Our gas-panel group needs a small dial gauge that reads both vacuum and pressure on ultra-high-purity gas lines in chip-making tools.
Fitters and operators must see at a glance whether a line is pumped down, open to air or charged.

1. Volume: 3,000 a year.
2. Range -0.1 to +0.2 MPa relative to atmosphere, with no electrical supply. Error within 4% of span.
3. A mark for every 0.01 MPa, at least 1 mm apart where the pointer reads.
4. It must survive 0.3 MPa and full vacuum and still read within limits.
5. It mates with our 1/4 inch male face-seal fittings: female thread 9/16-18 UNF, metal gasket 11.9 x 5.6 x 0.7 mm, sealing bead on a 7.85 mm circle 12.7 mm behind the mouth, 19.05 mm spanner.
6. The dial stays upright while the joint is tightened. The joint must allow a helium leak test.
7. Gases: nitrogen, argon, dry speciality gases. The gas side is metal only, without grease or open laps. Passage to the pressure element at least 4 mm clear; trapped volume below 1 cm³.
8. A slow internal leak must not build up pressure behind the window.
9. Case no more than 30 mm across, standing no more than 35 mm forward of the sealing bead. Mass below 100 g.
10. It takes a 200 N sideways push from a hand anywhere on the case.
11. Service from -5 to 40 °C. The front is wiped with damp cloths.
12. A knock must not leave the pointer out of register.
13. The maker is a small precision-turning and laser-welding shop. It cannot support multi-stage press tools and has few hands for watch-scale assembly, so span and zero must be adjustable without taking the works apart.

---

**How far the pointer must turn**

Thirty divisions at 1 mm need 30 mm of arc. Inside a 30 mm case the pointer can read at a radius of about 8.5 mm, so it must sweep at least 30 / 8.5 = 3.5 rad, or 202°. I choose 270°, with 90° for vacuum and 180° for pressure. Each division is then 9°, or 1.34 mm at the pointer's tip.

**What feels the pressure**

With no supply, the gas itself must move the pointer. A Bourdon tube is the usual answer, but one that fits this case is a narrow blind tube, hard to polish and slow to purge. A stack of capsules gives more stroke but adds welds and folds on the gas side. I take one diaphragm, welded at its rim over a shallow chamber.

It is nickel alloy 625 foil, 0.08 mm thick and free over 18 mm, with three round waves 0.33 mm deep. A flat foil would stiffen sharply once it moved more than about its own thickness. I estimate a stroke of 0.173 mm back at full vacuum and 0.323 mm forward at 0.2 MPa, to be confirmed on samples. The pressure load at 0.2 MPa is π x 9² x 0.2 = 51 N.

The chamber floor lies 0.4 mm behind the foil, which leaves 0.23 mm at full vacuum. Going forward, a loose stud on the foil meets the backing plate after 0.41 mm, at an estimated 0.26 MPa. The plate's shallow cone then catches the waves, so proof pressure does not hang on the foil alone.

**Half a millimetre into three quarters of a turn**

A rack driving the pointer shaft directly would need a pinion of 0.496 / 4.71 = 0.105 mm radius, which nobody can cut. A sector and pinion at 54:9 teeth leaves the sector 45° to turn, but it swings in the plane of the dial while the stud moves along the axis. A crank solves both problems. The stud lifts a feeler on a 1.6 mm throw, and an arm meets the sector 7.1 mm above the crank's axis, moving sideways about 4.5 times as far as the stud.

I lay the crank 20° off the line between the gear centres. Parallel to that line, with the same lever, the arm would push well off square and turn the sector only about half as far. As laid out, the pointer turns 86.6° for vacuum and 178.3° for pressure. Against 90° and 180°, the end errors are 1.3% and 0.6% of span.

Nothing ties the stud to the foil or the arm to the sector. A hairspring on the pinion shaft, wound 270° at zero, holds every contact closed and takes up gear backlash. At full vacuum 183° of wind remains. Its strip is 0.05 x 0.15 mm with about 132 mm free to bend, so the torque at zero is 190,000 x 1.56e-6 / 132 x 4.71 = 0.011 N·mm. Through gears and crank that is about 0.1 N on the stud, small beside the foil's load.

Two pins stop the sector at -23° and +44°. Its teeth reach more than one tooth past the line of centres at either end, so a knock cannot throw it out of gear.

**Adjusting it without taking it apart**

The crank runs between cone cups in two fine screws, reached from the backing plate's rim. Running one in and the other out by the same angle shifts the arm along the sector's spoke. With a 0.25 mm pitch, 40° moves it 0.028 mm on a 2.82 mm lever, or 1% of span. Zero is set by pushing the pointer's hub on a 1:20 taper with the port open; a puller lifts it again.

**The port and the gas side**

A fixed threaded port would leave the dial at a random angle. I use a swivel nut, captive behind a collar on a separate gland, so the dial can be held upright while the nut turns. A 1.5 mm hole in the nut lets helium reach the joint, and silver on the thread prevents galling without grease.

Gland and body are 316L. The gland's weld is made from the chamber side, in a well, so the gap round its tube is closed to gas. One seam round the cell fuses skirt, foil and the full width of the body's lip, so no lap stays open there either.

**A vented case**

A sealed case would spoil the reading: 45 K changes the trapped air by about 0.1 x 45 / 293 = 0.015 MPa, or 5% of span. A 1 mm hole in the body's back vents it and also relieves a slow leak. At the front, a 1.5 mm FKM O-ring is wedged by a spacer between glass and case bore. It keeps cloth water out and holds the glass against the lip. The spacer is aluminium, which saves over 5 g against steel.

**Making 3,000 a year**

- Gland, body, nut, backing plate, case and spacer are turned. The nut's flats are milled.
- Stud, crank, feeler, arm, pivot screws, hub, pillars and shafts are small turned pieces. The stud is hardened 440C; crank, feeler, arm and sector are hard 301, because they rub dry at points.
- Movement plates, sector, dial and pointer are laser-cut. The plates' working holes are drilled afterwards, since they set the gear centres.
- Sector and pinion are hobbed. The pinion's 2.13 mm root stands above its 1.8 mm shaft, so the hob runs out freely.
- The diaphragm needs one simple press tool.
- The hairspring is coiled from strip and the window cut from sheet glass.
- O-ring, stop pins, movement screws and dial screws are bought.

**Order of assembly**

Slide the nut over the gland and weld the gland to the body. Put stud and foil into the backing plate, weld the cell and test it. Weld feeler and arm into the crank, then fit it between its screws. Build the movement on the bench, wind the hairspring and mesh the sector. Dowel and screw the movement to the backing plate through holes in its front plate. Add dial and pointer, set span and zero, and lock the screws. Load window, ring and spacer into the case from behind, then weld the case to the body.

**Check against the brief**

1. Volume: to be tested. There are no multi-stage dies, but the bench time for each movement must be proven on a pilot batch.
2. Supply: met, none is needed. Range: the gearing covers it, but the foil must first be proven (item 4). Error: 1.3% at the worse end from geometry. With scatter in foil and stud I expect up to 2.5%; to be tested.
3. Marks: met, 1.34 mm from centre to centre at the pointer's tip. Zero is a thin line in the middle of a box between the marks at -0.01 and +0.01 MPa. The box alone would leave zero without a mark and its neighbours 2.67 mm apart. The line runs 0.8 mm past the pointer's tip, so it still shows when the port is open. Reading at a glance is not shown yet: the dial in the model has no figures or unit, which must be added and tried with fitters.
4. 0.3 MPa and vacuum: missed so far. I estimate 610 MPa in the foil at full scale, and more on the stop. Soft 625 yields well below that and would lose its zero, so a harder temper that can still be pressed has to be proven first; the model names the alloy but no temper yet. This is the thinnest margin in the gauge.
5. Port: met, with a 9/16-18 UNF thread, the bead on a 7.85 mm circle 12.7 mm behind the mouth, 19.05 mm across the flats and a 12.9 mm bore for the 11.9 mm gasket.
6. Upright dial: to be tested. The case has no flats, so a hand must hold it against the nut's drag. Helium test: met, through the nut's hole.
7. Gas side: metal only and without grease, as drawn. Passage and volume: met, with a 4.6 mm bore against 4 mm and about 0.37 cm³ trapped against 1 cm³ (bore 0.19, well and chamber 0.14, waves 0.04). Open laps: the cell's seam must fuse 0.7 mm deep to leave none, which cut samples have to prove.
8. Slow leak: vented; the rate it can relieve is to be tested.
9. Size: met, 26.6 mm across against 30 mm, and 9.5 + 20.5 = 30 mm forward of the bead against 35 mm. Mass: met, about 70 g against 100 g.
10. Hand load: at the front edge, 200 x 20.5 = 4,100 N·mm on the gland's tube gives 93 MPa, below 316L's yield of about 170 MPa. The body's 2 mm floor round the tube carries the same moment. As a plate clamped at the chamber's wall it sees about 1.5 x 4,100 / (9.2 x 2²) = 167 MPa, which leaves nothing for the weld's notch, so this item stays open and the floor must be made thicker. The new floor, the gland's weld and the gasket joint, which sees 200 x 30 = 6,000 N·mm, are then to be tested.
11. Temperature and wiping: to be tested. The O-ring is squeezed 20% nominally, but tolerances may spread that from 12 to 28%, wider than I like.
12. Knock: the gears stay in mesh at both stops; the hub's grip on its taper is to be tested.
13. Adjustment: met, from the rim and the front before the case goes on.

Two more points stay open. The movement runs dry, so wear at its points needs a cycling test. The case is welded, so a gauge that drifts in service is replaced; the gas-panel group has yet to say whether it agrees.

design.py (build123d, millimetres) builds the pieces and their assembly, and ends with product, the parts list, where each made piece names the folder of its shop programs. Its other words: bodies: what moves as one, the first standing still; joins: how the copies of a body hold; joints: a tree, each at 0 in the pose drawn; holds_by: the pair that keeps a setting, or hand, or load; stops: copies that meet at the end of a range; couples: gears, screws, belts and cables; followers: pushed along until they touch; springs: their two ends; order: each copy with the way it comes from, and how far; show: about six seconds of the product at work; stands: false if it is held, hung or bolted down; mounted: what a wall, door or bench holds; part_of: the larger machine; yearly: how many are made in a year; spec: the ratings, loads, sizes and flows of such a product.

FILE: design.py
"""Miniature UHP compound pressure gauge, -0.1 to 0.2 MPa, with a 1/4 inch female face seal at the back.

From full vacuum to 0.2 MPa the diaphragm moves the stud 0.5 mm. The stud lifts the feeler and rocks the crank 18 degrees,
the crank's arm swings the sector 44 degrees, and the sector turns pinion and pointer 265 degrees, within 2.5% of the scale.
The hairspring keeps all of them in contact and makes them follow the diaphragm back. The crank runs in the cups of two
pivot screws, which take up its play and set the span: 40 degrees on both shift the arm along the sector's spoke by 1%,
and they reach 14% either way. Pieces on the gauge's axis have z toward the window.
"""
from math import acos, asin, atan2, cos, degrees, hypot, pi, radians, sin, sqrt, tan

from build123d import *


PLAY, SLIP, GRIP = 0.04, 0.02, 0.02  # running, sliding and press fit, all on the shaft
EDGE, LEAD = 0.2, 0.1  # broken edge; lead-in on small ends

# Port: face seal 1/4 female, centred on the gauge's axis
NUT_AF, HEX_L, HEX_R, HEX_CHAMFER, MOUTH_FACE_D = 19.05, 10.8, 0.8, 30, 21
SHOULDER_D, SHOULDER_END, SHOULDER_R = 18.8, 12.5, 0.5
PORT_L = 22.2  # from the nut's mouth to the back of the case
NUT_L, TAIL_D, BACK_BORE, NUT_BORE = 20.6, 16, 9.1, 12.9
THREAD_D, THREAD_PITCH, THREAD_L = 14.29, 1.411, 8.2  # 9/16-18 UNF
MOUTH_D, RELIEF_D, RELIEF_END, FUNNEL = 14.9, 14.4, 9.5, 15
FUNNEL_L = (RELIEF_D - NUT_BORE) / 2 / tan(radians(FUNNEL))
LEAK_D, LEAK_Z, LEAK_ANGLE = 1.5, 9.2, -30  # helium test hole
BEAD_DEPTH, BEAD_D, BEAD_H, BEAD_W = 12.7, 7.85, 0.4, 1.6  # sealing bead
HEAD_D, HEAD_END, COLLAR_D, COLLAR_END = 11.4, 2.4, 12.65, 4.8
NECK_D, TUBE_D, GAS_BORE = 8.9, 8, 4.6
GLAND_L, NUT_SEAT = PORT_L - BEAD_DEPTH, BEAD_DEPTH + COLLAR_END

# Case and window
DEPTH, CASE_D, OPENING_D, LIP_T, FRONT_R = 20.5, 26.1, 21.6, 0.5, 0.4
BAND_D, BAND_L, BAND_BLEND = 26.4, 2.6, 0.6
RIM_D, RIM_T, RIM_R, SEAM_W = 26.6, 0.8, 0.4, 1.2  # the body's rim; the weld bead beside it is turned on the case
CASE_BORE, WINDOW_D, WINDOW_T = 25, 24.8, 1.5
CASE_L = DEPTH - RIM_T
RING_BORE, CORD_D, RING_SQUEEZE = 22.5, 1.5, 0.3
SPACER_D, SPACER_BORE, SEAT_BORE, SEAT_ANGLE, DIAL_ROOM = 24.9, 23, 22, radians(30), 0.3

# Pressure cell
CELL_D, CHAMBER_D, FREE_D = 19.2, 18.4, 18  # the seam fuses the lip from the first to the second
BODY_T, SPIGOT_END, CHAMBER_H, WELL_D, WELL_H = 2.8, 1.8, 0.4, 11, 0.4
TUBE_L = BODY_T - CHAMBER_H - WELL_H
VENT_D, VENT_AT = 1, (0, -10.8)
FOIL_D, FOIL_T, WAVES, WAVE_PITCH, WAVE_H = CELL_D - PLAY, 0.08, 3, 2.2, 0.33
VACUUM, FULL, OVERLOAD = -0.173, 0.323, 0.41  # the stud's stroke at -0.1 and 0.2 MPa, and at the stop (0.26 MPa)
FOOT_D, FOOT_T, HOLLOW_D, HOLLOW_H, GUIDE_D = 4, 0.4, 3, 0.1, 1.5
BACKING_D, BACKING_T, SKIRT_D, SKIRT_L, BEAM_ROOM = 22, 5.1, 19.8, 0.4, 1.2
RECESS_H, STOP_D, CONE_EDGE_H = FOOT_T + OVERLOAD, 5, 0.38

# Gears
MODULE, PINION_TEETH, SECTOR_TEETH, SHIFT, BACKLASH = 0.3, 9, 54, 0.3, 0.03
CENTRES = MODULE * (PINION_TEETH + SECTOR_TEETH) / 2
SECTOR_T, SECTOR_HUB_R, SECTOR_RIM_R, SPOKE_R = 0.5, 1.3, 6.3, 0.3
FAN = [teeth * 360 / SECTOR_TEETH for teeth in (-8, 5)]
SECTOR_LOW, SECTOR_HIGH = -23, 44  # at its stop pins, past full vacuum and past overload, with a tooth to spare
RATIO = -SECTOR_TEETH / PINION_TEETH
ARBOR_D, ARBOR_SEAT_D = 2, 1.4
SHAFT_D, COLLET_D, PINION_FROM, PINION_TO = 1.8, 1.5, 2.7, 4.1

# Crank, its pivot screws and its bed in the backing plate
CRANK_D, CRANK_L, BALL_R, STEM_L, CRANK_SHAKE = 1.6, 15.8, 0.3, 0.9, 0.006
WIRE_D, ARM_L = 0.8, 7.9
THROW, ARM_H, LEVER = 1.6, 7.1, 2.82  # crank's axis to stud and to the sector's front face; arbor to arm, along the crank
FEELER_DIP, ARM_LEAN, BED_TURN = 16, 7, 20  # at zero pressure; crank to the gears' line of centres, for an even scale
FEELER_L = THROW / cos(radians(FEELER_DIP))  # to the centre of its ball end
ARM_X = CENTRES * cos(radians(BED_TURN)) - LEVER
ARM_Y = THROW + ARM_H * tan(radians(ARM_LEAN)) - CENTRES * sin(radians(BED_TURN))  # from the arbor
SPOKE_ANGLE = BED_TURN + degrees(atan2(ARM_Y, LEVER) + asin(WIRE_D / 2 / cos(radians(ARM_LEAN)) / hypot(ARM_Y, LEVER)))
CRANK_H, BED_W, BED_L, BED_DEPTH = 3.3, 2.5, CRANK_L + 2 * EDGE, 2.9
CUP_D, CUP_ANGLE, CUP_SCREW_D, CUP_SCREW_PITCH, CUP_SCREW_L = 1, 60, 2, 0.25, 3.3
SOCKET_AF, SOCKET_L, SOCKET_HOLE_L = 0.9, 1.1, 1.5
CUP_DEPTH = CUP_D / 2 / tan(radians(CUP_ANGLE / 2))
CUP_X = (CRANK_L + CRANK_SHAKE) / 2 - BALL_R + BALL_R / sin(radians(CUP_ANGLE / 2)) - CUP_DEPTH
GROOVES = [(((BED_W - BED_L) / 2, -THROW), ((BED_L - BED_W) / 2, -THROW)), ((0, EDGE - THROW), (0, 0))]  # crank, feeler

# Cage
PLATE_D, PLATE_T = 22, 1.5
PIVOT_D, PIVOT_PLAY, PIVOT_L, END_SHAKE, PIVOTS = 0.9, 0.03, 1.3, 0.15, [(0, 0), (CENTRES, 0)]
GATE_D, GATE_AT, TOOLING_D, TOOLING = 3.4, (6.4, -0.3), 2.2, [(-7.9, 3.4), (-7.9, -3.4)]
PILLAR_D, PILLAR_FOOT_D, PILLAR_L, PILLAR_Y = 3, 3.5, 4.8, 7.2
TENON_D, TENON_L, DOWEL_HOLE_L = 2, 1.1, 2.2
PILLARS = [(0, PILLAR_Y), (0, -PILLAR_Y)]
PIN_D, PIN_L, PIN_REACH = 1, 3, 5
SCREW_D, SCREW_PITCH, SCREW_L, SCREW_HEAD, SCREW_HEAD_H, SCREW_HOLE = 1.6, 0.35, 4, 3.2, 1.3, 1.8
MOUNTS = [(4.2, -6.5), (-4.2, 6.5)]
REAR_CUTS, FRONT_CUTS = [(GATE_D, [GATE_AT]), (SCREW_HOLE, MOUNTS)], [(GATE_D + EDGE, MOUNTS)]
SHAFT_L = PILLAR_L - END_SHAKE

# Hairspring
STRIP_T, STRIP_W, PRELOAD = 0.05, 0.15, 270  # degrees of preload at zero
COIL_STEP, HALF_TURNS, SPRING_H = 0.2, 17, 1.6
END_OPEN, BOW_R = 0.15, 25  # a wider last half turn and a bowed tail keep the turns apart from stop to stop
COIL_RADII = [(COLLET_D + STRIP_T) / 2 + k * COIL_STEP for k in range(HALF_TURNS)]
COIL_RADII[-1] += END_OPEN
WRAP_R = (PILLAR_D + STRIP_T) / 2
BOW_TO_SHAFT, BOW_TO_PILLAR = BOW_R - COIL_RADII[-1] - END_OPEN, BOW_R - WRAP_R  # from the bow's centre
BOW_ANGLE = degrees(acos((BOW_TO_SHAFT**2 + BOW_TO_PILLAR**2 - PILLAR_Y**2) / (2 * BOW_TO_SHAFT * BOW_TO_PILLAR)))
SPRING_TURN = degrees(acos(BOW_TO_PILLAR * sin(radians(BOW_ANGLE)) / PILLAR_Y))  # lays the tail round the pillar
COLLET_L = SPRING_H + STRIP_W - END_SHAKE / 2

# Dial
DIAL_D, MARK_DEPTH = 22.4, 0.2
DIAL_T, DIAL_HOLE = 0.8, 2.6
SCALE_START, SWEEP, DIVISIONS, ZERO_TICK = 225, 270, 30, 10
ARC_R, MAJOR_R, MINOR_R, LINE_W, MINOR_W = 9.3, 7.3, 8.15, 0.5, 0.3
DIVISION = SWEEP / DIVISIONS
ZERO_ANGLE = SCALE_START - ZERO_TICK * DIVISION
FIXING_R, FIXING_ANGLE, FIXING_HEAD, FIXING_HEAD_H = 2.8, 20, 2, 0.5
FIXING_D, FIXING_PITCH, FIXING_L, FIXING_HOLE = 1.4, 0.3, 2.2, 1.6

# Pointer
POINTER_T, POINTER_GAP, EYE_R = 0.3, 0.8, 2.65
NEEDLE_R, NEEDLE_W, TIP_W = 8.5, 1.25, 0.7
TAIL_R, TAIL_W, TAIL_ROOT_W = 4, 3.5, 2.4
HUB_D, HUB_T, HUB_CHAMFER, HUB_BORE = 4.1, 0.5, 0.3, 0.75
HUB_SEAT_D, PIPE_D, PIPE_L, STAKE_D, STAKE_T = 2.5, 1.8, 1.35, 2.9, 0.15
TAPER, DRIVE = 1 / 20, 0.01  # the hub's seat; how far a push of 25 N drives the hub up it

# Stack along the axis, from the body's back face
Z_FOIL = BODY_T + FOIL_T
Z_REAR = Z_FOIL + BACKING_T
Z_CRANK = Z_FOIL + CRANK_H
Z_PILLAR = Z_REAR + PLATE_T
Z_SHAFT = Z_PILLAR + END_SHAKE / 2
Z_SECTOR = Z_CRANK + ARM_H - SECTOR_T
Z_FRONT = Z_PILLAR + PILLAR_L
Z_DIAL = Z_FRONT + PLATE_T
Z_HUB = Z_DIAL + DIAL_T + POINTER_GAP + POINTER_T
Z_WINDOW = DEPTH - LIP_T - WINDOW_T
STUD_L = CRANK_H - THROW * tan(radians(FEELER_DIP)) - WIRE_D / 2
SECTOR_SEAT, SHAFT_END = Z_SECTOR - Z_SHAFT, Z_HUB - Z_SHAFT
TIP_D = HUB_BORE + TAPER * (HUB_T + DRIVE)
TAPER_FROM = SHAFT_END - (PIVOT_D - PIVOT_PLAY - TIP_D) / TAPER

CUT = Mode.SUBTRACT


def polar(r, angle):
    return r * cos(radians(angle)), r * sin(radians(angle))


FIXINGS = [polar(FIXING_R, FIXING_ANGLE + turn) for turn in (0, 180)]


def turned(places, angle):
    return [tuple(Vector(p).rotate(Axis.Z, angle))[:2] for p in places]


STOP_PINS = [(CENTRES - x, -y) for side, swing in ((-PIN_D / 2, SECTOR_LOW), (SECTOR_HUB_R + PIN_D / 2, SECTOR_HIGH))
             for x, y in turned([(PIN_REACH, side)], SPOKE_ANGLE + swing)]
FEELER_SEAT = Plane((0, 0, 0), z_dir=polar(1, 90 - FEELER_DIP))
ARM_SEAT = Plane((0, 0, ARM_X), z_dir=polar(1, 180 + ARM_LEAN))


def barrel(d, z0, z1, mode=Mode.ADD):
    """A cylinder on the axis of the piece being built."""
    with Locations((0, 0, (z0 + z1) / 2)):
        Cylinder(d / 2, z1 - z0, mode=mode)


def taper(d0, d1, z0, z1, mode=Mode.ADD):
    """A cone on that axis."""
    with Locations((0, 0, (z0 + z1) / 2)):
        Cone(d0 / 2, d1 / 2, z1 - z0, mode=mode)


def rim(piece, d, z):
    """The round edge of diameter d at height z."""
    return [e for e in piece.edges().filter_by(GeomType.CIRCLE) if abs(e.radius - d / 2) + abs(e.arc_center.Z - z) < 1e-4]


def tip_d(teeth, shift):
    return MODULE * (teeth + 2 + 2 * shift)


def gear(teeth, shift):
    """Outline of a 20 degree involute gear, a tooth on +x."""
    alpha, tip = radians(20), tip_d(teeth, shift) / 2
    base, root = MODULE * teeth / 2 * cos(alpha), tip - 2.25 * MODULE
    half = (pi / 2 + 2 * shift * tan(alpha) - BACKLASH / MODULE) / teeth + tan(alpha) - alpha
    radii = [tip - (tip - max(base, root)) * f for f in (1, 0.8, 0.5, 0)]
    flank = [(r, degrees(half - tan(a) + a)) for r in radii for a in [acos(min(1, base / r))]]
    with BuildSketch() as tooth:
        with BuildLine():
            left, right = Spline([polar(r, a) for r, a in flank]), Spline([polar(r, -a) for r, a in flank])
            ThreePointArc(left @ 1, (tip, 0), right @ 1)
            Polyline(left @ 0, (0, 0), right @ 0)
        make_face()
    with BuildSketch() as wheel:
        Circle(root)
        with PolarLocations(0, teeth):
            add(tooth.sketch)
    return wheel.sketch


def hexagon(stock=0):
    with BuildSketch() as outline:
        RegularPolygon(NUT_AF / 2 + stock, 6, major_radius=False)
        fillet(outline.vertices(), HEX_R + stock)
    return outline.sketch


def make_nut():
    outside, slope = 0.6 * NUT_AF, tan(radians(HEX_CHAMFER))
    with BuildPart() as nut:
        extrude(hexagon(), amount=HEX_L)
        with BuildSketch(Plane.XZ):  # chamfers on the corners
            for r, z, way in ((MOUTH_FACE_D / 2, 0, 1), (SHOULDER_D / 2, HEX_L, -1)):
                Polygon((r, z), (outside, z), (outside, z + way * slope * (outside - r)), align=None)
        revolve(axis=Axis.Z, mode=CUT)
        barrel(SHOULDER_D, HEX_L, SHOULDER_END)
        barrel(TAIL_D, SHOULDER_END, NUT_L)  # houses the gland's collar
        fillet(rim(nut, SHOULDER_D, SHOULDER_END) + rim(nut, TAIL_D, NUT_L), SHOULDER_R)
        Hole(BACK_BORE / 2)
        barrel(NUT_BORE, 0, NUT_SEAT, CUT)
        barrel(THREAD_D, 0, THREAD_L, CUT)
        barrel(RELIEF_D, THREAD_L, RELIEF_END, CUT)
        taper(RELIEF_D, NUT_BORE, RELIEF_END, RELIEF_END + FUNNEL_L, CUT)  # leads a loose gasket up to the bead
        chamfer(rim(nut, THREAD_D, 0), (MOUTH_D - THREAD_D) / 2)
        with BuildSketch(Plane((0, 0, LEAK_Z), z_dir=polar(1, LEAK_ANGLE))):
            Circle(LEAK_D / 2)
        extrude(amount=NUT_AF, mode=CUT)
    return nut.part


def make_gland():  # face seal 1/4 female; its tube ends flush with the floor of the body's well
    with BuildPart() as gland:
        with BuildSketch(Plane.XZ):
            with BuildLine():
                bead = ThreePointArc(((BEAD_D - BEAD_W) / 2, BEAD_H), (BEAD_D / 2, 0), ((BEAD_D + BEAD_W) / 2, BEAD_H))
                Line(bead @ 0, bead @ 1)
            make_face()
        revolve(axis=Axis.Z)
        barrel(HEAD_D, BEAD_H, HEAD_END)
        barrel(COLLAR_D, HEAD_END, COLLAR_END)
        barrel(NECK_D, COLLAR_END, GLAND_L)
        barrel(TUBE_D - PLAY, GLAND_L, GLAND_L + TUBE_L)
        chamfer(rim(gland, HEAD_D, BEAD_H) + rim(gland, COLLAR_D, HEAD_END), EDGE)
        Hole(GAS_BORE / 2)
    return gland.part


def make_body():
    with BuildPart() as body:
        barrel(RIM_D, 0, RIM_T)
        fillet(rim(body, RIM_D, 0), RIM_R)
        chamfer(rim(body, RIM_D, RIM_T), EDGE)
        barrel(CASE_BORE - PLAY, RIM_T, SPIGOT_END)  # spigot for the case
        chamfer(rim(body, CASE_BORE - PLAY, SPIGOT_END), EDGE)
        barrel(FOIL_D, SPIGOT_END, BODY_T)  # weld lip
        barrel(CHAMBER_D, BODY_T - CHAMBER_H, BODY_T, CUT)  # chamber
        barrel(WELL_D, TUBE_L, BODY_T, CUT)  # well: the gland's weld bead stays under the chamber's floor
        Hole(TUBE_D / 2)
        with Locations(VENT_AT):  # keeps the case at atmospheric pressure
            Hole(VENT_D / 2)
    return body.part


def wave_line(lift, height=WAVE_H):
    """The diaphragm's section from axis to rim, lift above its wetted face."""
    radius = WAVE_PITCH**2 / (16 * height) + height / 4
    angle = degrees(asin(WAVE_PITCH / 4 / radius))
    middle, first = FOIL_T / 2, FREE_D / 2 - WAVES * WAVE_PITCH
    with BuildLine() as line:
        Line((0, lift), (first, lift))
        for r in (first + k * WAVE_PITCH for k in range(WAVES)):
            CenterArc((r, middle + radius), radius + middle - lift, -90, angle)
            CenterArc((r + WAVE_PITCH / 2, middle + height - radius), radius - middle + lift, 90 - angle, 2 * angle)
            CenterArc((r + WAVE_PITCH, middle + radius), radius + middle - lift, -90 - angle, angle)
        Line((FREE_D / 2, lift), (FOIL_D / 2, lift))
    return line.edges()


def make_diaphragm():  # corrugated foil: the measuring spring
    sides = wave_line(0) + wave_line(FOIL_T)
    with BuildPart() as diaphragm:
        with BuildSketch(Plane.XZ):
            with BuildLine():
                add(sides)
                Line((0, 0), (0, FOIL_T))
                Line((FOIL_D / 2, 0), (FOIL_D / 2, FOIL_T))
            make_face()
        revolve(axis=Axis.Z)
    return diaphragm.part


def make_stud():  # its hollow foot stands steady on the diaphragm and is the overload stop; its top is flat
    with BuildPart() as stud:
        barrel(FOOT_D, 0, FOOT_T)
        barrel(HOLLOW_D, 0, HOLLOW_H, CUT)
        barrel(GUIDE_D - PLAY, FOOT_T, STUD_L)
        chamfer(rim(stud, GUIDE_D - PLAY, STUD_L), LEAD)
    return stud.part


def make_backing_plate():  # backs the diaphragm, guides and stops the stud, carries crank and movement
    with BuildPart() as plate:
        barrel(SKIRT_D, -SKIRT_L, BEAM_ROOM)
        barrel(BACKING_D, BEAM_ROOM, BACKING_T)
        barrel(CELL_D, -SKIRT_L, 0, CUT)  # the skirt centres foil and weld lip; the land keeps the foil's bending off the seam
        barrel(FREE_D, 0, CONE_EDGE_H, CUT)
        taper(FREE_D, STOP_D, CONE_EDGE_H, RECESS_H, CUT)  # under overload the waves' crests land here
        with BuildSketch(Plane.XY.offset(BACKING_T)):
            for start, end in GROOVES:
                SlotCenterPoint((Vector(start) + Vector(end)) / 2, end, BED_W)
        extrude(amount=-BED_DEPTH, mode=CUT)
        with BuildSketch(Plane.YZ), Locations((-THROW, CRANK_H)):  # M2 x 0.25 from both sides
            Circle(CUP_SCREW_D / 2)
        extrude(amount=BACKING_D / 2, both=True, mode=CUT)
        Hole(GUIDE_D / 2)
        with Locations(*turned(MOUNTS, -BED_TURN)):
            Hole(SCREW_D / 2)
        with Locations(*[(x, y, BACKING_T) for x, y in turned(PILLARS, -BED_TURN)]):
            Hole(TENON_D / 2, DOWEL_HOLE_L)
    return plate.part


def make_crank():  # the rocking shaft, with a ball pivot at each end and cross holes for feeler and arm
    shoulder = CRANK_L / 2 - STEM_L
    with BuildPart() as crank:
        with BuildSketch(Plane.XZ):
            SlotOverall(CRANK_L, 2 * BALL_R, rotation=90)
            Rectangle(CRANK_D, 2 * shoulder)
            split(bisect_by=Plane.YZ)
        revolve(axis=Axis.Z)
        with BuildSketch(FEELER_SEAT, ARM_SEAT):
            Circle(WIRE_D / 2)
        extrude(amount=CRANK_D, both=True, mode=CUT)
    return crank.part


def make_feeler():  # the crank's short throw: its ball end lies on the stud
    with BuildPart() as feeler:
        barrel(WIRE_D, -CRANK_D / 2, FEELER_L)
        with Locations((0, 0, FEELER_L)):
            Sphere(WIRE_D / 2)
    return feeler.part


def make_crank_arm():
    with BuildPart() as arm:
        barrel(WIRE_D, -CRANK_D / 2, ARM_L)
    return arm.part


def make_pivot_screw():  # M2 x 0.25, with a cup for the crank's ball pivot
    with BuildPart() as screw:
        barrel(CUP_SCREW_D, 0, CUP_SCREW_L)
        chamfer(rim(screw, CUP_SCREW_D, 0), EDGE)
        taper(CUP_D, 0, 0, CUP_DEPTH, CUT)
        barrel(SOCKET_AF, CUP_SCREW_L - SOCKET_HOLE_L, CUP_SCREW_L, CUT)
        with BuildSketch(Plane.XY.offset(CUP_SCREW_L)):
            RegularPolygon((SOCKET_AF + SLIP) / 2, 6, major_radius=False)
        extrude(amount=-SOCKET_L, mode=CUT)
    return screw.part


def plate_outline(*holes):
    with BuildSketch() as outline:
        Circle(PLATE_D / 2)
        for d, places in ((TOOLING_D, TOOLING), *holes):
            with Locations(*places):
                Circle(d / 2, mode=CUT)
    return outline.sketch


def make_rear_plate():  # the crank's arm swings in its gate
    with BuildPart() as plate:
        extrude(plate_outline(*REAR_CUTS, (PIVOT_D, PIVOTS), (TENON_D, PILLARS)), amount=PLATE_T)
    return plate.part


def make_front_plate():  # carries front pivots, stop pins and dial; the movement's screws go in through it
    with BuildPart() as plate:
        extrude(plate_outline(*FRONT_CUTS, (PIVOT_D, PIVOTS), (TENON_D, PILLARS), (PIN_D, STOP_PINS), (FIXING_D, FIXINGS)),
                amount=PLATE_T)
    return plate.part


def make_pillar():  # pressed into both plates; its rear end dowels the movement to the backing plate
    with BuildPart() as pillar:
        barrel(TENON_D - SLIP, -PLATE_T - TENON_L, -PLATE_T)
        barrel(TENON_D + GRIP, -PLATE_T, PILLAR_L + TENON_L)
        chamfer(rim(pillar, TENON_D - SLIP, -PLATE_T - TENON_L) + rim(pillar, TENON_D + GRIP, PILLAR_L + TENON_L), LEAD)
        barrel(PILLAR_D, 0, PILLAR_L)
        barrel(PILLAR_FOOT_D, 0, SPRING_H)  # the hairspring's tail lies on this step
    return pillar.part


def sector_blank():
    """Hub, one spoke and the rim, which lies toward +x; the crank's arm bears on the spoke's radial edge."""
    tip = tip_d(SECTOR_TEETH, -SHIFT) / 2
    with BuildSketch() as blank:
        Circle(tip)
        Circle(SECTOR_RIM_R, mode=CUT)
        Polygon((0, 0), *[polar(2 * tip, angle) for angle in FAN], align=None, mode=Mode.INTERSECT)
        Rectangle(SECTOR_RIM_R + EDGE, SECTOR_HUB_R, SPOKE_ANGLE, align=Align.MIN)
        Circle(SECTOR_HUB_R)
        roots = [(SECTOR_HUB_R, 0), (SECTOR_RIM_R, 0), (sqrt(SECTOR_RIM_R**2 - SECTOR_HUB_R**2), SECTOR_HUB_R)]
        fillet([blank.vertices().sort_by_distance(p)[0] for p in turned(roots, SPOKE_ANGLE)], SPOKE_R)
    return blank.sketch


def make_sector():
    with BuildPart() as sector:
        with BuildSketch():
            add(sector_blank())
            add(gear(SECTOR_TEETH, -SHIFT), rotation=180 / SECTOR_TEETH, mode=Mode.INTERSECT)
        extrude(amount=SECTOR_T)
        Hole(ARBOR_SEAT_D / 2)
    return sector.part


def make_arbor():  # the sector lies on its shoulder
    with BuildPart() as arbor:
        barrel(PIVOT_D - PIVOT_PLAY, -PIVOT_L, SHAFT_L + PIVOT_L)
        chamfer(arbor.edges().filter_by(GeomType.CIRCLE), LEAD)
        barrel(ARBOR_D, 0, SECTOR_SEAT)
        barrel(ARBOR_SEAT_D - SLIP, SECTOR_SEAT, SHAFT_L)
    return arbor.part


def make_pinion_shaft():  # the pointer's shaft, with the pinion cut on it
    pivot = PIVOT_D - PIVOT_PLAY
    with BuildPart() as shaft:
        with BuildSketch(Plane.XY.offset(PINION_FROM)):
            add(gear(PINION_TEETH, SHIFT))
        extrude(amount=PINION_TO - PINION_FROM)
        barrel(SHAFT_D, COLLET_L, SHAFT_L)
        barrel(COLLET_D, 0, COLLET_L)  # the hairspring's first half turn lies round it, against the shoulder
        barrel(pivot, -PIVOT_L, TAPER_FROM)
        chamfer(rim(shaft, pivot, -PIVOT_L), LEAD)
        taper(pivot, TIP_D, TAPER_FROM, SHAFT_END)
    return shaft.part


def make_hairspring():  # half a turn round the shaft, half turns that grow, a tail round the pillar
    with BuildPart() as spring:
        with BuildLine() as path:
            arc = CenterArc((0, 0), COIL_RADII[0], 0, 180)
            for radius in COIL_RADII[1:]:
                arc = JernArc(arc @ 1, arc % 1, radius, 180)
            tail = JernArc(arc @ 1, arc % 1, BOW_R, BOW_ANGLE)
            JernArc(tail @ 1, tail % 1, WRAP_R, 180)
        with BuildSketch(Plane.XZ), Locations((COIL_RADII[0], 0)):
            Rectangle(STRIP_T, STRIP_W)
        sweep(path=path.wire())
    return spring.part


def scale_ticks():
    """Angle, inner radius and width of each tick; zero's is short, and the two beside it are the sides of its box."""
    major = [k for k in range(DIVISIONS + 1) if k % 5 == 0 and k != ZERO_TICK or abs(k - ZERO_TICK) == 1]
    return [(SCALE_START - k * DIVISION, *((MAJOR_R, LINE_W) if k in major else (MINOR_R, MINOR_W)))
            for k in range(DIVISIONS + 1)]


def scale_arcs():
    """Middle radius, first and last angle of the vacuum arc, the zero box's floor and the pressure arc."""
    outer, inner = ARC_R - LINE_W / 2, MAJOR_R + LINE_W / 2
    low, high = ZERO_ANGLE + DIVISION, ZERO_ANGLE - DIVISION
    return [(outer, SCALE_START, low), (inner, low, high), (outer, high, SCALE_START - SWEEP)]


def make_dial():
    with BuildPart() as dial:
        barrel(DIAL_D, 0, DIAL_T)
        Hole(DIAL_HOLE / 2)
        with Locations(*FIXINGS):
            Hole(FIXING_HOLE / 2)
        with BuildSketch(Plane.XY.offset(DIAL_T)):
            for angle, inner, width in scale_ticks():
                with PolarLocations(inner, 1, angle):
                    Rectangle(ARC_R, width, align=(Align.MIN, Align.CENTER))
            Circle(ARC_R, mode=Mode.INTERSECT)
        extrude(amount=-MARK_DEPTH, mode=CUT)
        for radius, first, last in scale_arcs():
            with BuildSketch(Plane.XZ.rotated((0, 0, last))), Locations((radius, DIAL_T)):
                Rectangle(LINE_W, 2 * MARK_DEPTH)
            revolve(axis=Axis.Z, revolution_arc=first - last, mode=CUT)
    return dial.part


def make_pointer():
    tip, tail = NEEDLE_R - TIP_W / 2, sqrt(TAIL_R**2 - (TAIL_W / 2) ** 2)
    with BuildPart() as pointer:
        with BuildSketch():
            with BuildLine():
                Polyline((tip, TIP_W / 2), (0, NEEDLE_W / 2), (0, TAIL_ROOT_W / 2), (-tail, TAIL_W / 2))
                mirror(about=Plane.XZ)
                ThreePointArc((tip, TIP_W / 2), (NEEDLE_R, 0), (tip, -TIP_W / 2))
                ThreePointArc((-tail, TAIL_W / 2), (-TAIL_R, 0), (-tail, -TAIL_W / 2))
            make_face()
            Circle(EYE_R)
        extrude(amount=POINTER_T)
        Hole(HUB_SEAT_D / 2)
    return pointer.part


def make_hub(seat_d=HUB_SEAT_D, seat_l=POINTER_T, staked=True):
    with BuildPart() as hub:
        barrel(HUB_D, 0, HUB_T)
        chamfer(rim(hub, HUB_D, HUB_T), HUB_CHAMFER)
        barrel(seat_d, -seat_l, 0)
        barrel(PIPE_D, -PIPE_L, 0)
        Hole(HUB_BORE / 2)
        if staked:  # the punch spreads the seat behind the pointer, and its pilot sizes the bore to the taper
            barrel(STAKE_D, -POINTER_T - STAKE_T, -POINTER_T)
            taper(HUB_BORE + TAPER * (PIPE_L + HUB_T), HUB_BORE, -PIPE_L, HUB_T, CUT)
    return hub.part


def seat_z(d):
    """Height of the spacer's cone at diameter d: it wedges the window ring against the glass and the case's bore."""
    squeezed = (CORD_D - RING_SQUEEZE) / 2
    return Z_WINDOW - SPIGOT_END - squeezed - squeezed / cos(SEAT_ANGLE) + ((CASE_BORE - d) / 2 - squeezed) * tan(SEAT_ANGLE)


SEAT_D = SEAT_BORE + 2 * EDGE
SPACER_L, SPACER_BORE_L = seat_z(SEAT_D), Z_DIAL + DIAL_T + DIAL_ROOM - SPIGOT_END


def make_spacer():
    with BuildPart() as spacer:
        barrel(SPACER_D, 0, seat_z(SPACER_D))  # reaches back to the body
        taper(SPACER_D, SEAT_D, seat_z(SPACER_D), SPACER_L)
        Hole(SEAT_BORE / 2)
        barrel(SPACER_BORE, 0, SPACER_BORE_L, CUT)
    return spacer.part


def make_window():
    with BuildPart() as window:
        barrel(WINDOW_D, 0, WINDOW_T)
    return window.part


def make_window_ring():  # O-ring: seals the glass to the case and holds it against the lip; drawn unsqueezed
    with BuildPart() as ring:
        Torus((RING_BORE + CORD_D) / 2, CORD_D / 2)
    return ring.part


def make_case():
    lip, band = CASE_L - LIP_T, CASE_L - BAND_L
    with BuildPart() as case:
        with BuildSketch(Plane.XZ):
            with BuildLine():
                seam = ThreePointArc((CASE_D / 2, 0), (RIM_D / 2, SEAM_W / 2), (CASE_D / 2, SEAM_W))
                Polyline(seam @ 1, (CASE_D / 2, band - BAND_BLEND), (BAND_D / 2, band), (BAND_D / 2, CASE_L),
                         (OPENING_D / 2, CASE_L), (OPENING_D / 2, lip), (CASE_BORE / 2, lip), (CASE_BORE / 2, 0), seam @ 0)
            make_face()
        revolve(axis=Axis.Z)
        fillet(rim(case, BAND_D, CASE_L), FRONT_R)
        fillet(rim(case, OPENING_D, CASE_L), EDGE)
        chamfer(rim(case, CASE_BORE, 0), LEAD)
    return case.part


def cross_recess(z, span):
    """A number 0 cross recess in the head whose top is at z."""
    with Locations((0, 0, z)), PolarLocations(0, 2, angular_range=180):
        Box(span, 0.3, 0.8, mode=CUT)


def make_movement_screw():  # ISO 7045 M1.6 x 4
    with BuildPart() as screw:
        barrel(SCREW_HEAD, 0, SCREW_HEAD_H)
        fillet(rim(screw, SCREW_HEAD, SCREW_HEAD_H), SCREW_HEAD_H / 2)
        barrel(SCREW_D, -SCREW_L, 0)
        cross_recess(SCREW_HEAD_H, SCREW_D)
    return screw.part


def make_stop_pin():  # ISO 8750 coiled spring pin 1 x 3
    with BuildPart() as pin:
        barrel(PIN_D, -PIN_L, 0)
        chamfer(pin.edges().filter_by(GeomType.CIRCLE), LEAD)
    return pin.part


def make_dial_screw():  # JCIS 10-70 number 0 pan head, M1.4 x 2.2
    with BuildPart() as screw:
        barrel(FIXING_HEAD, 0, FIXING_HEAD_H)
        fillet(rim(screw, FIXING_HEAD, FIXING_HEAD_H), EDGE)
        barrel(FIXING_D, -FIXING_L, 0)
        cross_recess(FIXING_HEAD_H, FIXING_D)
    return screw.part


GAUGE = Location((0, DEPTH, RIM_D / 2), (90, 0, 0))
MOVEMENT = GAUGE * Rot(Z=180)  # sector to the left, so that the crank's weight helps the hairspring
BED = MOVEMENT * Rot(Z=BED_TURN)
CRANK = BED * Pos(0, -THROW, Z_CRANK) * Rot(Y=90)
SPRING = MOVEMENT * Pos(Z=Z_PILLAR + SPRING_H + STRIP_W / 2) * Rot(Z=SPRING_TURN)
FRONT, BACK, ALONG_CRANK = [0, -1, 0], [0, 1, 0], CRANK.z_axis.direction

if __name__ == "__main__":
    pillar, pivot_screw, stop_pin = make_pillar(), make_pivot_screw(), make_stop_pin()
    movement_screw, dial_screw = make_movement_screw(), make_dial_screw()
    assembly = Compound(children=[
        GAUGE * make_body(),  # Body-1
        GAUGE * Pos(Z=-GLAND_L) * make_gland(),  # Gland-1
        GAUGE * Pos(Z=-PORT_L) * make_nut(),  # Nut-1
        GAUGE * Pos(Z=BODY_T) * make_diaphragm(),  # Diaphragm-1
        GAUGE * Pos(Z=Z_FOIL) * make_stud(),  # Stud-1
        BED * Pos(Z=Z_FOIL) * make_backing_plate(),  # Backing plate-1
        CRANK * make_crank(),  # Crank-1
        CRANK * FEELER_SEAT.location * make_feeler(),  # Feeler-1
        CRANK * ARM_SEAT.location * make_crank_arm(),  # Crank arm-1
        *[CRANK * Rot(Y=turn) * Pos(Z=CUP_X) * pivot_screw for turn in (0, 180)],  # Pivot screw
        MOVEMENT * Pos(Z=Z_REAR) * make_rear_plate(),  # Rear plate-1
        *[MOVEMENT * Pos(x, y, Z_PILLAR) * pillar for x, y in PILLARS],  # Pillar
        MOVEMENT * Pos(CENTRES, 0, Z_SHAFT) * make_arbor(),  # Arbor-1
        MOVEMENT * Pos(CENTRES, 0, Z_SECTOR) * Rot(Z=180) * make_sector(),  # Sector-1
        MOVEMENT * Pos(Z=Z_SHAFT) * make_pinion_shaft(),  # Pinion shaft-1
        SPRING * make_hairspring(),  # Hairspring-1
        MOVEMENT * Pos(Z=Z_FRONT) * make_front_plate(),  # Front plate-1
        *[MOVEMENT * Pos(x, y, Z_DIAL) * stop_pin for x, y in STOP_PINS],  # Stop pin
        *[MOVEMENT * Pos(x, y, Z_PILLAR) * movement_screw for x, y in MOUNTS],  # Movement screw
        GAUGE * Pos(Z=Z_DIAL) * make_dial(),  # Dial-1
        *[GAUGE * Pos(x, y, Z_DIAL + DIAL_T) * dial_screw for x, y in FIXINGS],  # Dial screw
        GAUGE * Pos(Z=Z_HUB - POINTER_T) * Rot(Z=ZERO_ANGLE) * make_pointer(),  # Pointer-1
        GAUGE * Pos(Z=Z_HUB) * make_hub(),  # Hub-1
        GAUGE * Pos(Z=SPIGOT_END) * make_spacer(),  # Spacer-1
        GAUGE * Pos(Z=Z_WINDOW) * make_window(),  # Window-1
        GAUGE * Pos(Z=Z_WINDOW - (CORD_D - RING_SQUEEZE) / 2) * make_window_ring(),  # Window ring-1
        GAUGE * Pos(Z=RIM_T) * make_case(),  # Case-1
    ])


def point(x, y, z, frame=MOVEMENT):
    return list((frame * Pos(x, y, z)).position)


def made(name, material="stainless steel 304", finish="stainless steel", **more):
    return name, {"folder": name.lower().replace(" ", "_"), "material": material, "finish": finish, **more}


def bought(name, sold_as, material="stainless steel 304", finish="stainless steel", **more):
    return name, {"bought": sold_as, "material": material, "finish": finish, **more}


def thread(male, d, pitch, start, end):
    return {"male": male, "d": d, "pitch": pitch, "from": start, "to": end}


def hinge(name, at, axis, span):
    return {"name": name, "type": "hinge", "on": "frame", "moves": name, "at": at, "axis": axis, "range": span,
            "holds_by": "load"}


def put(*copies, side=FRONT):
    return {"put": list(copies), "from": list(side), "travel": 25}


WETTED = ["Gland-1", "Body-1", "Diaphragm-1"]

product = {
    "name": "UHP compound pressure gauge",
    "yearly": 3000,
    "pieces": dict([
        made("Body", "stainless steel 316L"),
        made("Gland", "stainless steel 316L"),
        made("Nut", "stainless steel 316",  # thread and collar seat are silvered against galling
             threads=[thread(False, THREAD_D, THREAD_PITCH, [0, 0, 0], [0, 0, THREAD_L])]),
        made("Diaphragm", "nickel alloy 625", flexible=True),
        made("Backing plate", "stainless steel 316L", threads=[
            *[thread(False, CUP_SCREW_D, CUP_SCREW_PITCH, *[[way * d / 2, -THROW, CRANK_H] for d in (BACKING_D, BED_L)])
              for way in (1, -1)],
            *[thread(False, SCREW_D, SCREW_PITCH, [*p, BACKING_T], [*p, BEAM_ROOM]) for p in turned(MOUNTS, -BED_TURN)]]),
        # these rub dry at points, where wear would shift the zero: hardened, hard-drawn and hard-rolled
        made("Stud", "stainless steel 440C"),
        *[made(name, "stainless spring steel 301") for name in ("Crank", "Feeler", "Crank arm", "Sector")],
        made("Pivot screw", "nickel silver", "nickel",
             threads=[thread(True, CUP_SCREW_D, CUP_SCREW_PITCH, [0, 0, 0], [0, 0, CUP_SCREW_L])]),
        made("Rear plate"), made("Front plate"), made("Pillar"), made("Arbor"), made("Pinion shaft"),
        made("Hairspring", "stainless spring steel 301", flexible=True),
        made("Dial", "aluminium 5052-H32", "white paint", inside="black paint"),
        made("Pointer", "aluminium 5052-H32", "dark grey paint"),
        made("Hub", "nickel silver", "nickel", set=True),
        made("Spacer", "aluminium 6061-T6", "black anodised"),
        made("Window", "soda-lime glass", "clear"),
        made("Case", finish="polished stainless steel"),
        bought("Window ring", "ORING 22.5x1.5", "rubber FKM", "black rubber"),
        bought("Stop pin", "coiled spring pin ISO 8750 1x3 A2"),
        bought("Movement screw", "pan head screw ISO 7045 M1.6x4 A2 with locking patch",
               threads=[thread(True, SCREW_D, SCREW_PITCH, [0, 0, 0], [0, 0, -SCREW_L])]),
        bought("Dial screw", "pan head instrument screw JCIS 10-70 M1.4x2.2 A2 with locking patch",
               threads=[thread(True, FIXING_D, FIXING_PITCH, [0, 0, 0], [0, 0, -FIXING_L])]),
    ]),
    "bodies": {"frame": ["Body-1"], "nut": ["Nut-1"], "stud": ["Stud-1"], "crank": ["Crank-1", "Feeler-1", "Crank arm-1"],
               "sector": ["Sector-1", "Arbor-1"], "pointer": ["Pinion shaft-1", "Hub-1", "Pointer-1"]},
    "joins": [
        ["Gland-1", "Body-1", "weld"],  # laser, from the chamber, so that the gap round the tube stays dry
        # one laser seam round the cell, through the skirt and the whole width of the lip: no lap stays open to the gas
        ["Diaphragm-1", "Body-1", "weld"], ["Backing plate-1", "Diaphragm-1", "weld"], ["Backing plate-1", "Body-1", "weld"],
        ["Feeler-1", "Crank-1", "weld"], ["Crank arm-1", "Crank-1", "weld"],  # a laser spot on each tail end
        *[[f"Pivot screw-{n}", "Backing plate-1", "glue"] for n in (1, 2)],  # threadlocker, wicked in once the span is set
        *[[f"Pillar-{n}", plate, "press"] for n in (1, 2) for plate in ("Rear plate-1", "Front plate-1")],
        *[[f"Stop pin-{n}", "Front plate-1", "press"] for n in (1, 2)],
        # laser spots at both tips, half a turn from where the strip bends
        ["Hairspring-1", "Pinion shaft-1", "weld"], ["Hairspring-1", "Pillar-2", "weld"],
        ["Sector-1", "Arbor-1", "weld"],  # laser spots
        ["Hub-1", "Pointer-1", "stake"],
        ["Hub-1", "Pinion shaft-1", "press"],  # pushed on the taper at zero, with the port open; a puller lifts it again
        ["Case-1", "Body-1", "weld"],  # pulsed laser seam, which leaves the window cool
    ],
    "joints": [
        {"name": "pressure", "type": "slide", "on": "frame", "moves": "stud", "at": point(0, 0, Z_FOIL), "axis": FRONT,
         "range": [VACUUM, OVERLOAD], "holds_by": "load"},  # full vacuum ends the way back, short of the chamber's floor
        hinge("crank", point(0, 0, 0, CRANK), list(ALONG_CRANK), [-6.3, 14.3]),
        hinge("sector", point(CENTRES, 0, Z_SECTOR), FRONT, [SECTOR_LOW, SECTOR_HIGH]),
        hinge("pointer", point(0, 0, Z_SECTOR), FRONT, [RATIO * SECTOR_HIGH, RATIO * SECTOR_LOW]),
        {"name": "nut", "type": "turn-slide", "on": "frame", "moves": "nut", "at": point(0, 0, NUT_L - PORT_L),
         "axis": FRONT, "range": {"slide": [0, PORT_L - NUT_L]}},  # free only until it is tightened on the panel
    ],
    "stops": [{"joint": "pressure", "at": OVERLOAD, "between": ["Stud-1", "Backing plate-1"]},
              {"joint": "sector", "at": SECTOR_LOW, "between": ["Sector-1", "Stop pin-1"]},
              {"joint": "sector", "at": SECTOR_HIGH, "between": ["Sector-1", "Stop pin-2"]},
              {"joint": "nut.slide", "at": 0, "between": ["Nut-1", "Gland-1"]},
              {"joint": "nut.slide", "at": PORT_L - NUT_L, "between": ["Nut-1", "Body-1"]}],
    "followers": [{"joint": "crank", "between": ["Feeler-1", "Stud-1"], "toward": -1},
                  {"joint": "sector", "between": ["Sector-1", "Crank arm-1"], "toward": -1}],
    "couples": [{"follows": "pointer", "drive": "sector", "ratio": RATIO, "between": ["Pinion shaft-1", "Sector-1"]}],
    "springs": [
        # unstressed at zero, it bows both ways from its welded rim; the hairspring keeps the stud on it
        {"copy": "Diaphragm-1", "from": ["frame", point(CHAMBER_D / 2, 0, BODY_T)], "to": ["stud", point(0, 0, Z_FOIL)]},
        {"copy": "Hairspring-1", "from": ["frame", point(*polar(2 * WRAP_R - BOW_R, BOW_ANGLE), 0, SPRING * Pos(X=BOW_TO_SHAFT))],
         "to": ["pointer", point(COIL_RADII[0], 0, 0, SPRING)]},
    ],
    "order": [
        {"put": ["Gland-1"]}, put("Nut-1"), put("Body-1"),
        {"group": "cell", "steps": [{"put": ["Backing plate-1"]}, put("Stud-1", side=BACK), put("Diaphragm-1", side=BACK)]},
        put("@cell"),
        {"group": "lever", "steps": [{"put": ["Crank-1"]}, put("Feeler-1", side=(CRANK * FEELER_SEAT.location).z_axis.direction),
                                     put("Crank arm-1", side=(CRANK * ARM_SEAT.location).z_axis.direction)]},
        put("@lever"), put("Pivot screw-1", side=ALONG_CRANK), put("Pivot screw-2", side=-ALONG_CRANK),
        {"group": "shaft", "steps": [{"put": ["Pinion shaft-1"]}, put("Hairspring-1", side=BACK)]},
        {"group": "rocker", "steps": [{"put": ["Arbor-1"]}, put("Sector-1")]},
        {"group": "bridge", "steps": [{"put": ["Front plate-1"]}, put("Stop pin-1", "Stop pin-2")]},
        {"group": "movement", "steps": [  # once its tail is welded, the hairspring is wound by PRELOAD and the sector is meshed
            {"put": ["Rear plate-1"]}, put("Pillar-1", "Pillar-2"), put("@shaft"), put("@rocker"), put("@bridge")]},
        put("@movement"), put("Movement screw-1", "Movement screw-2"),
        put("Dial-1"), put("Dial screw-1", "Dial screw-2"),
        {"group": "hand", "steps": [{"put": ["Pointer-1"]}, put("Hub-1")]}, put("@hand"),
        {"group": "cover", "steps": [{"put": ["Case-1"]}, *[put(copy, side=BACK) for copy in ("Window-1", "Window ring-1", "Spacer-1")]]},
        put("@cover"),
    ],
    "show": [{"move": {"nut.turn": 120}, "seconds": 1}, {"move": {"pressure": VACUUM}, "seconds": 1.2},
             {"move": {"pressure": FULL}, "seconds": 2.4}, {"move": {"pressure": 0}, "seconds": 1.4}],
    "stands": False, "mounted": ["Gland-1"], "part_of": "gas panel",
    "spec": {
        "mates": [["Gland-1", "face seal 1/4 female", point(0, 0, -GLAND_L), BACK]],
        "vacuum": WETTED, "wetted": WETTED, "meets": ["N2", "Ar", "dry speciality gases"],
        "mbar": 1, "bar": 2, "range_c": [-5, 40], "watts": 0, "size": [RIM_D, DEPTH + PORT_L, RIM_D], "grams": 70,
        # a dead end: "out" is the chamber under the diaphragm
        "flows": [{"of": "nitrogen", "bar": 2, "in": point(0, 0, 1 - GLAND_L), "out": point(0, 0, BODY_T - 1), "bore": GAS_BORE}],
        "loads": [{"in": "Body-1", "bar": 3},  # proof pressure
                  {"on": "Case-1", "newtons": 200, "way": [0, 0, -1], "at": point(0, CASE_D / 2, DEPTH / 2, GAUGE)}],  # a hand
        "work": [{"drive": "pressure", "by": "fluid", "out": "pointer", "travel": SWEEP}],
    },
}
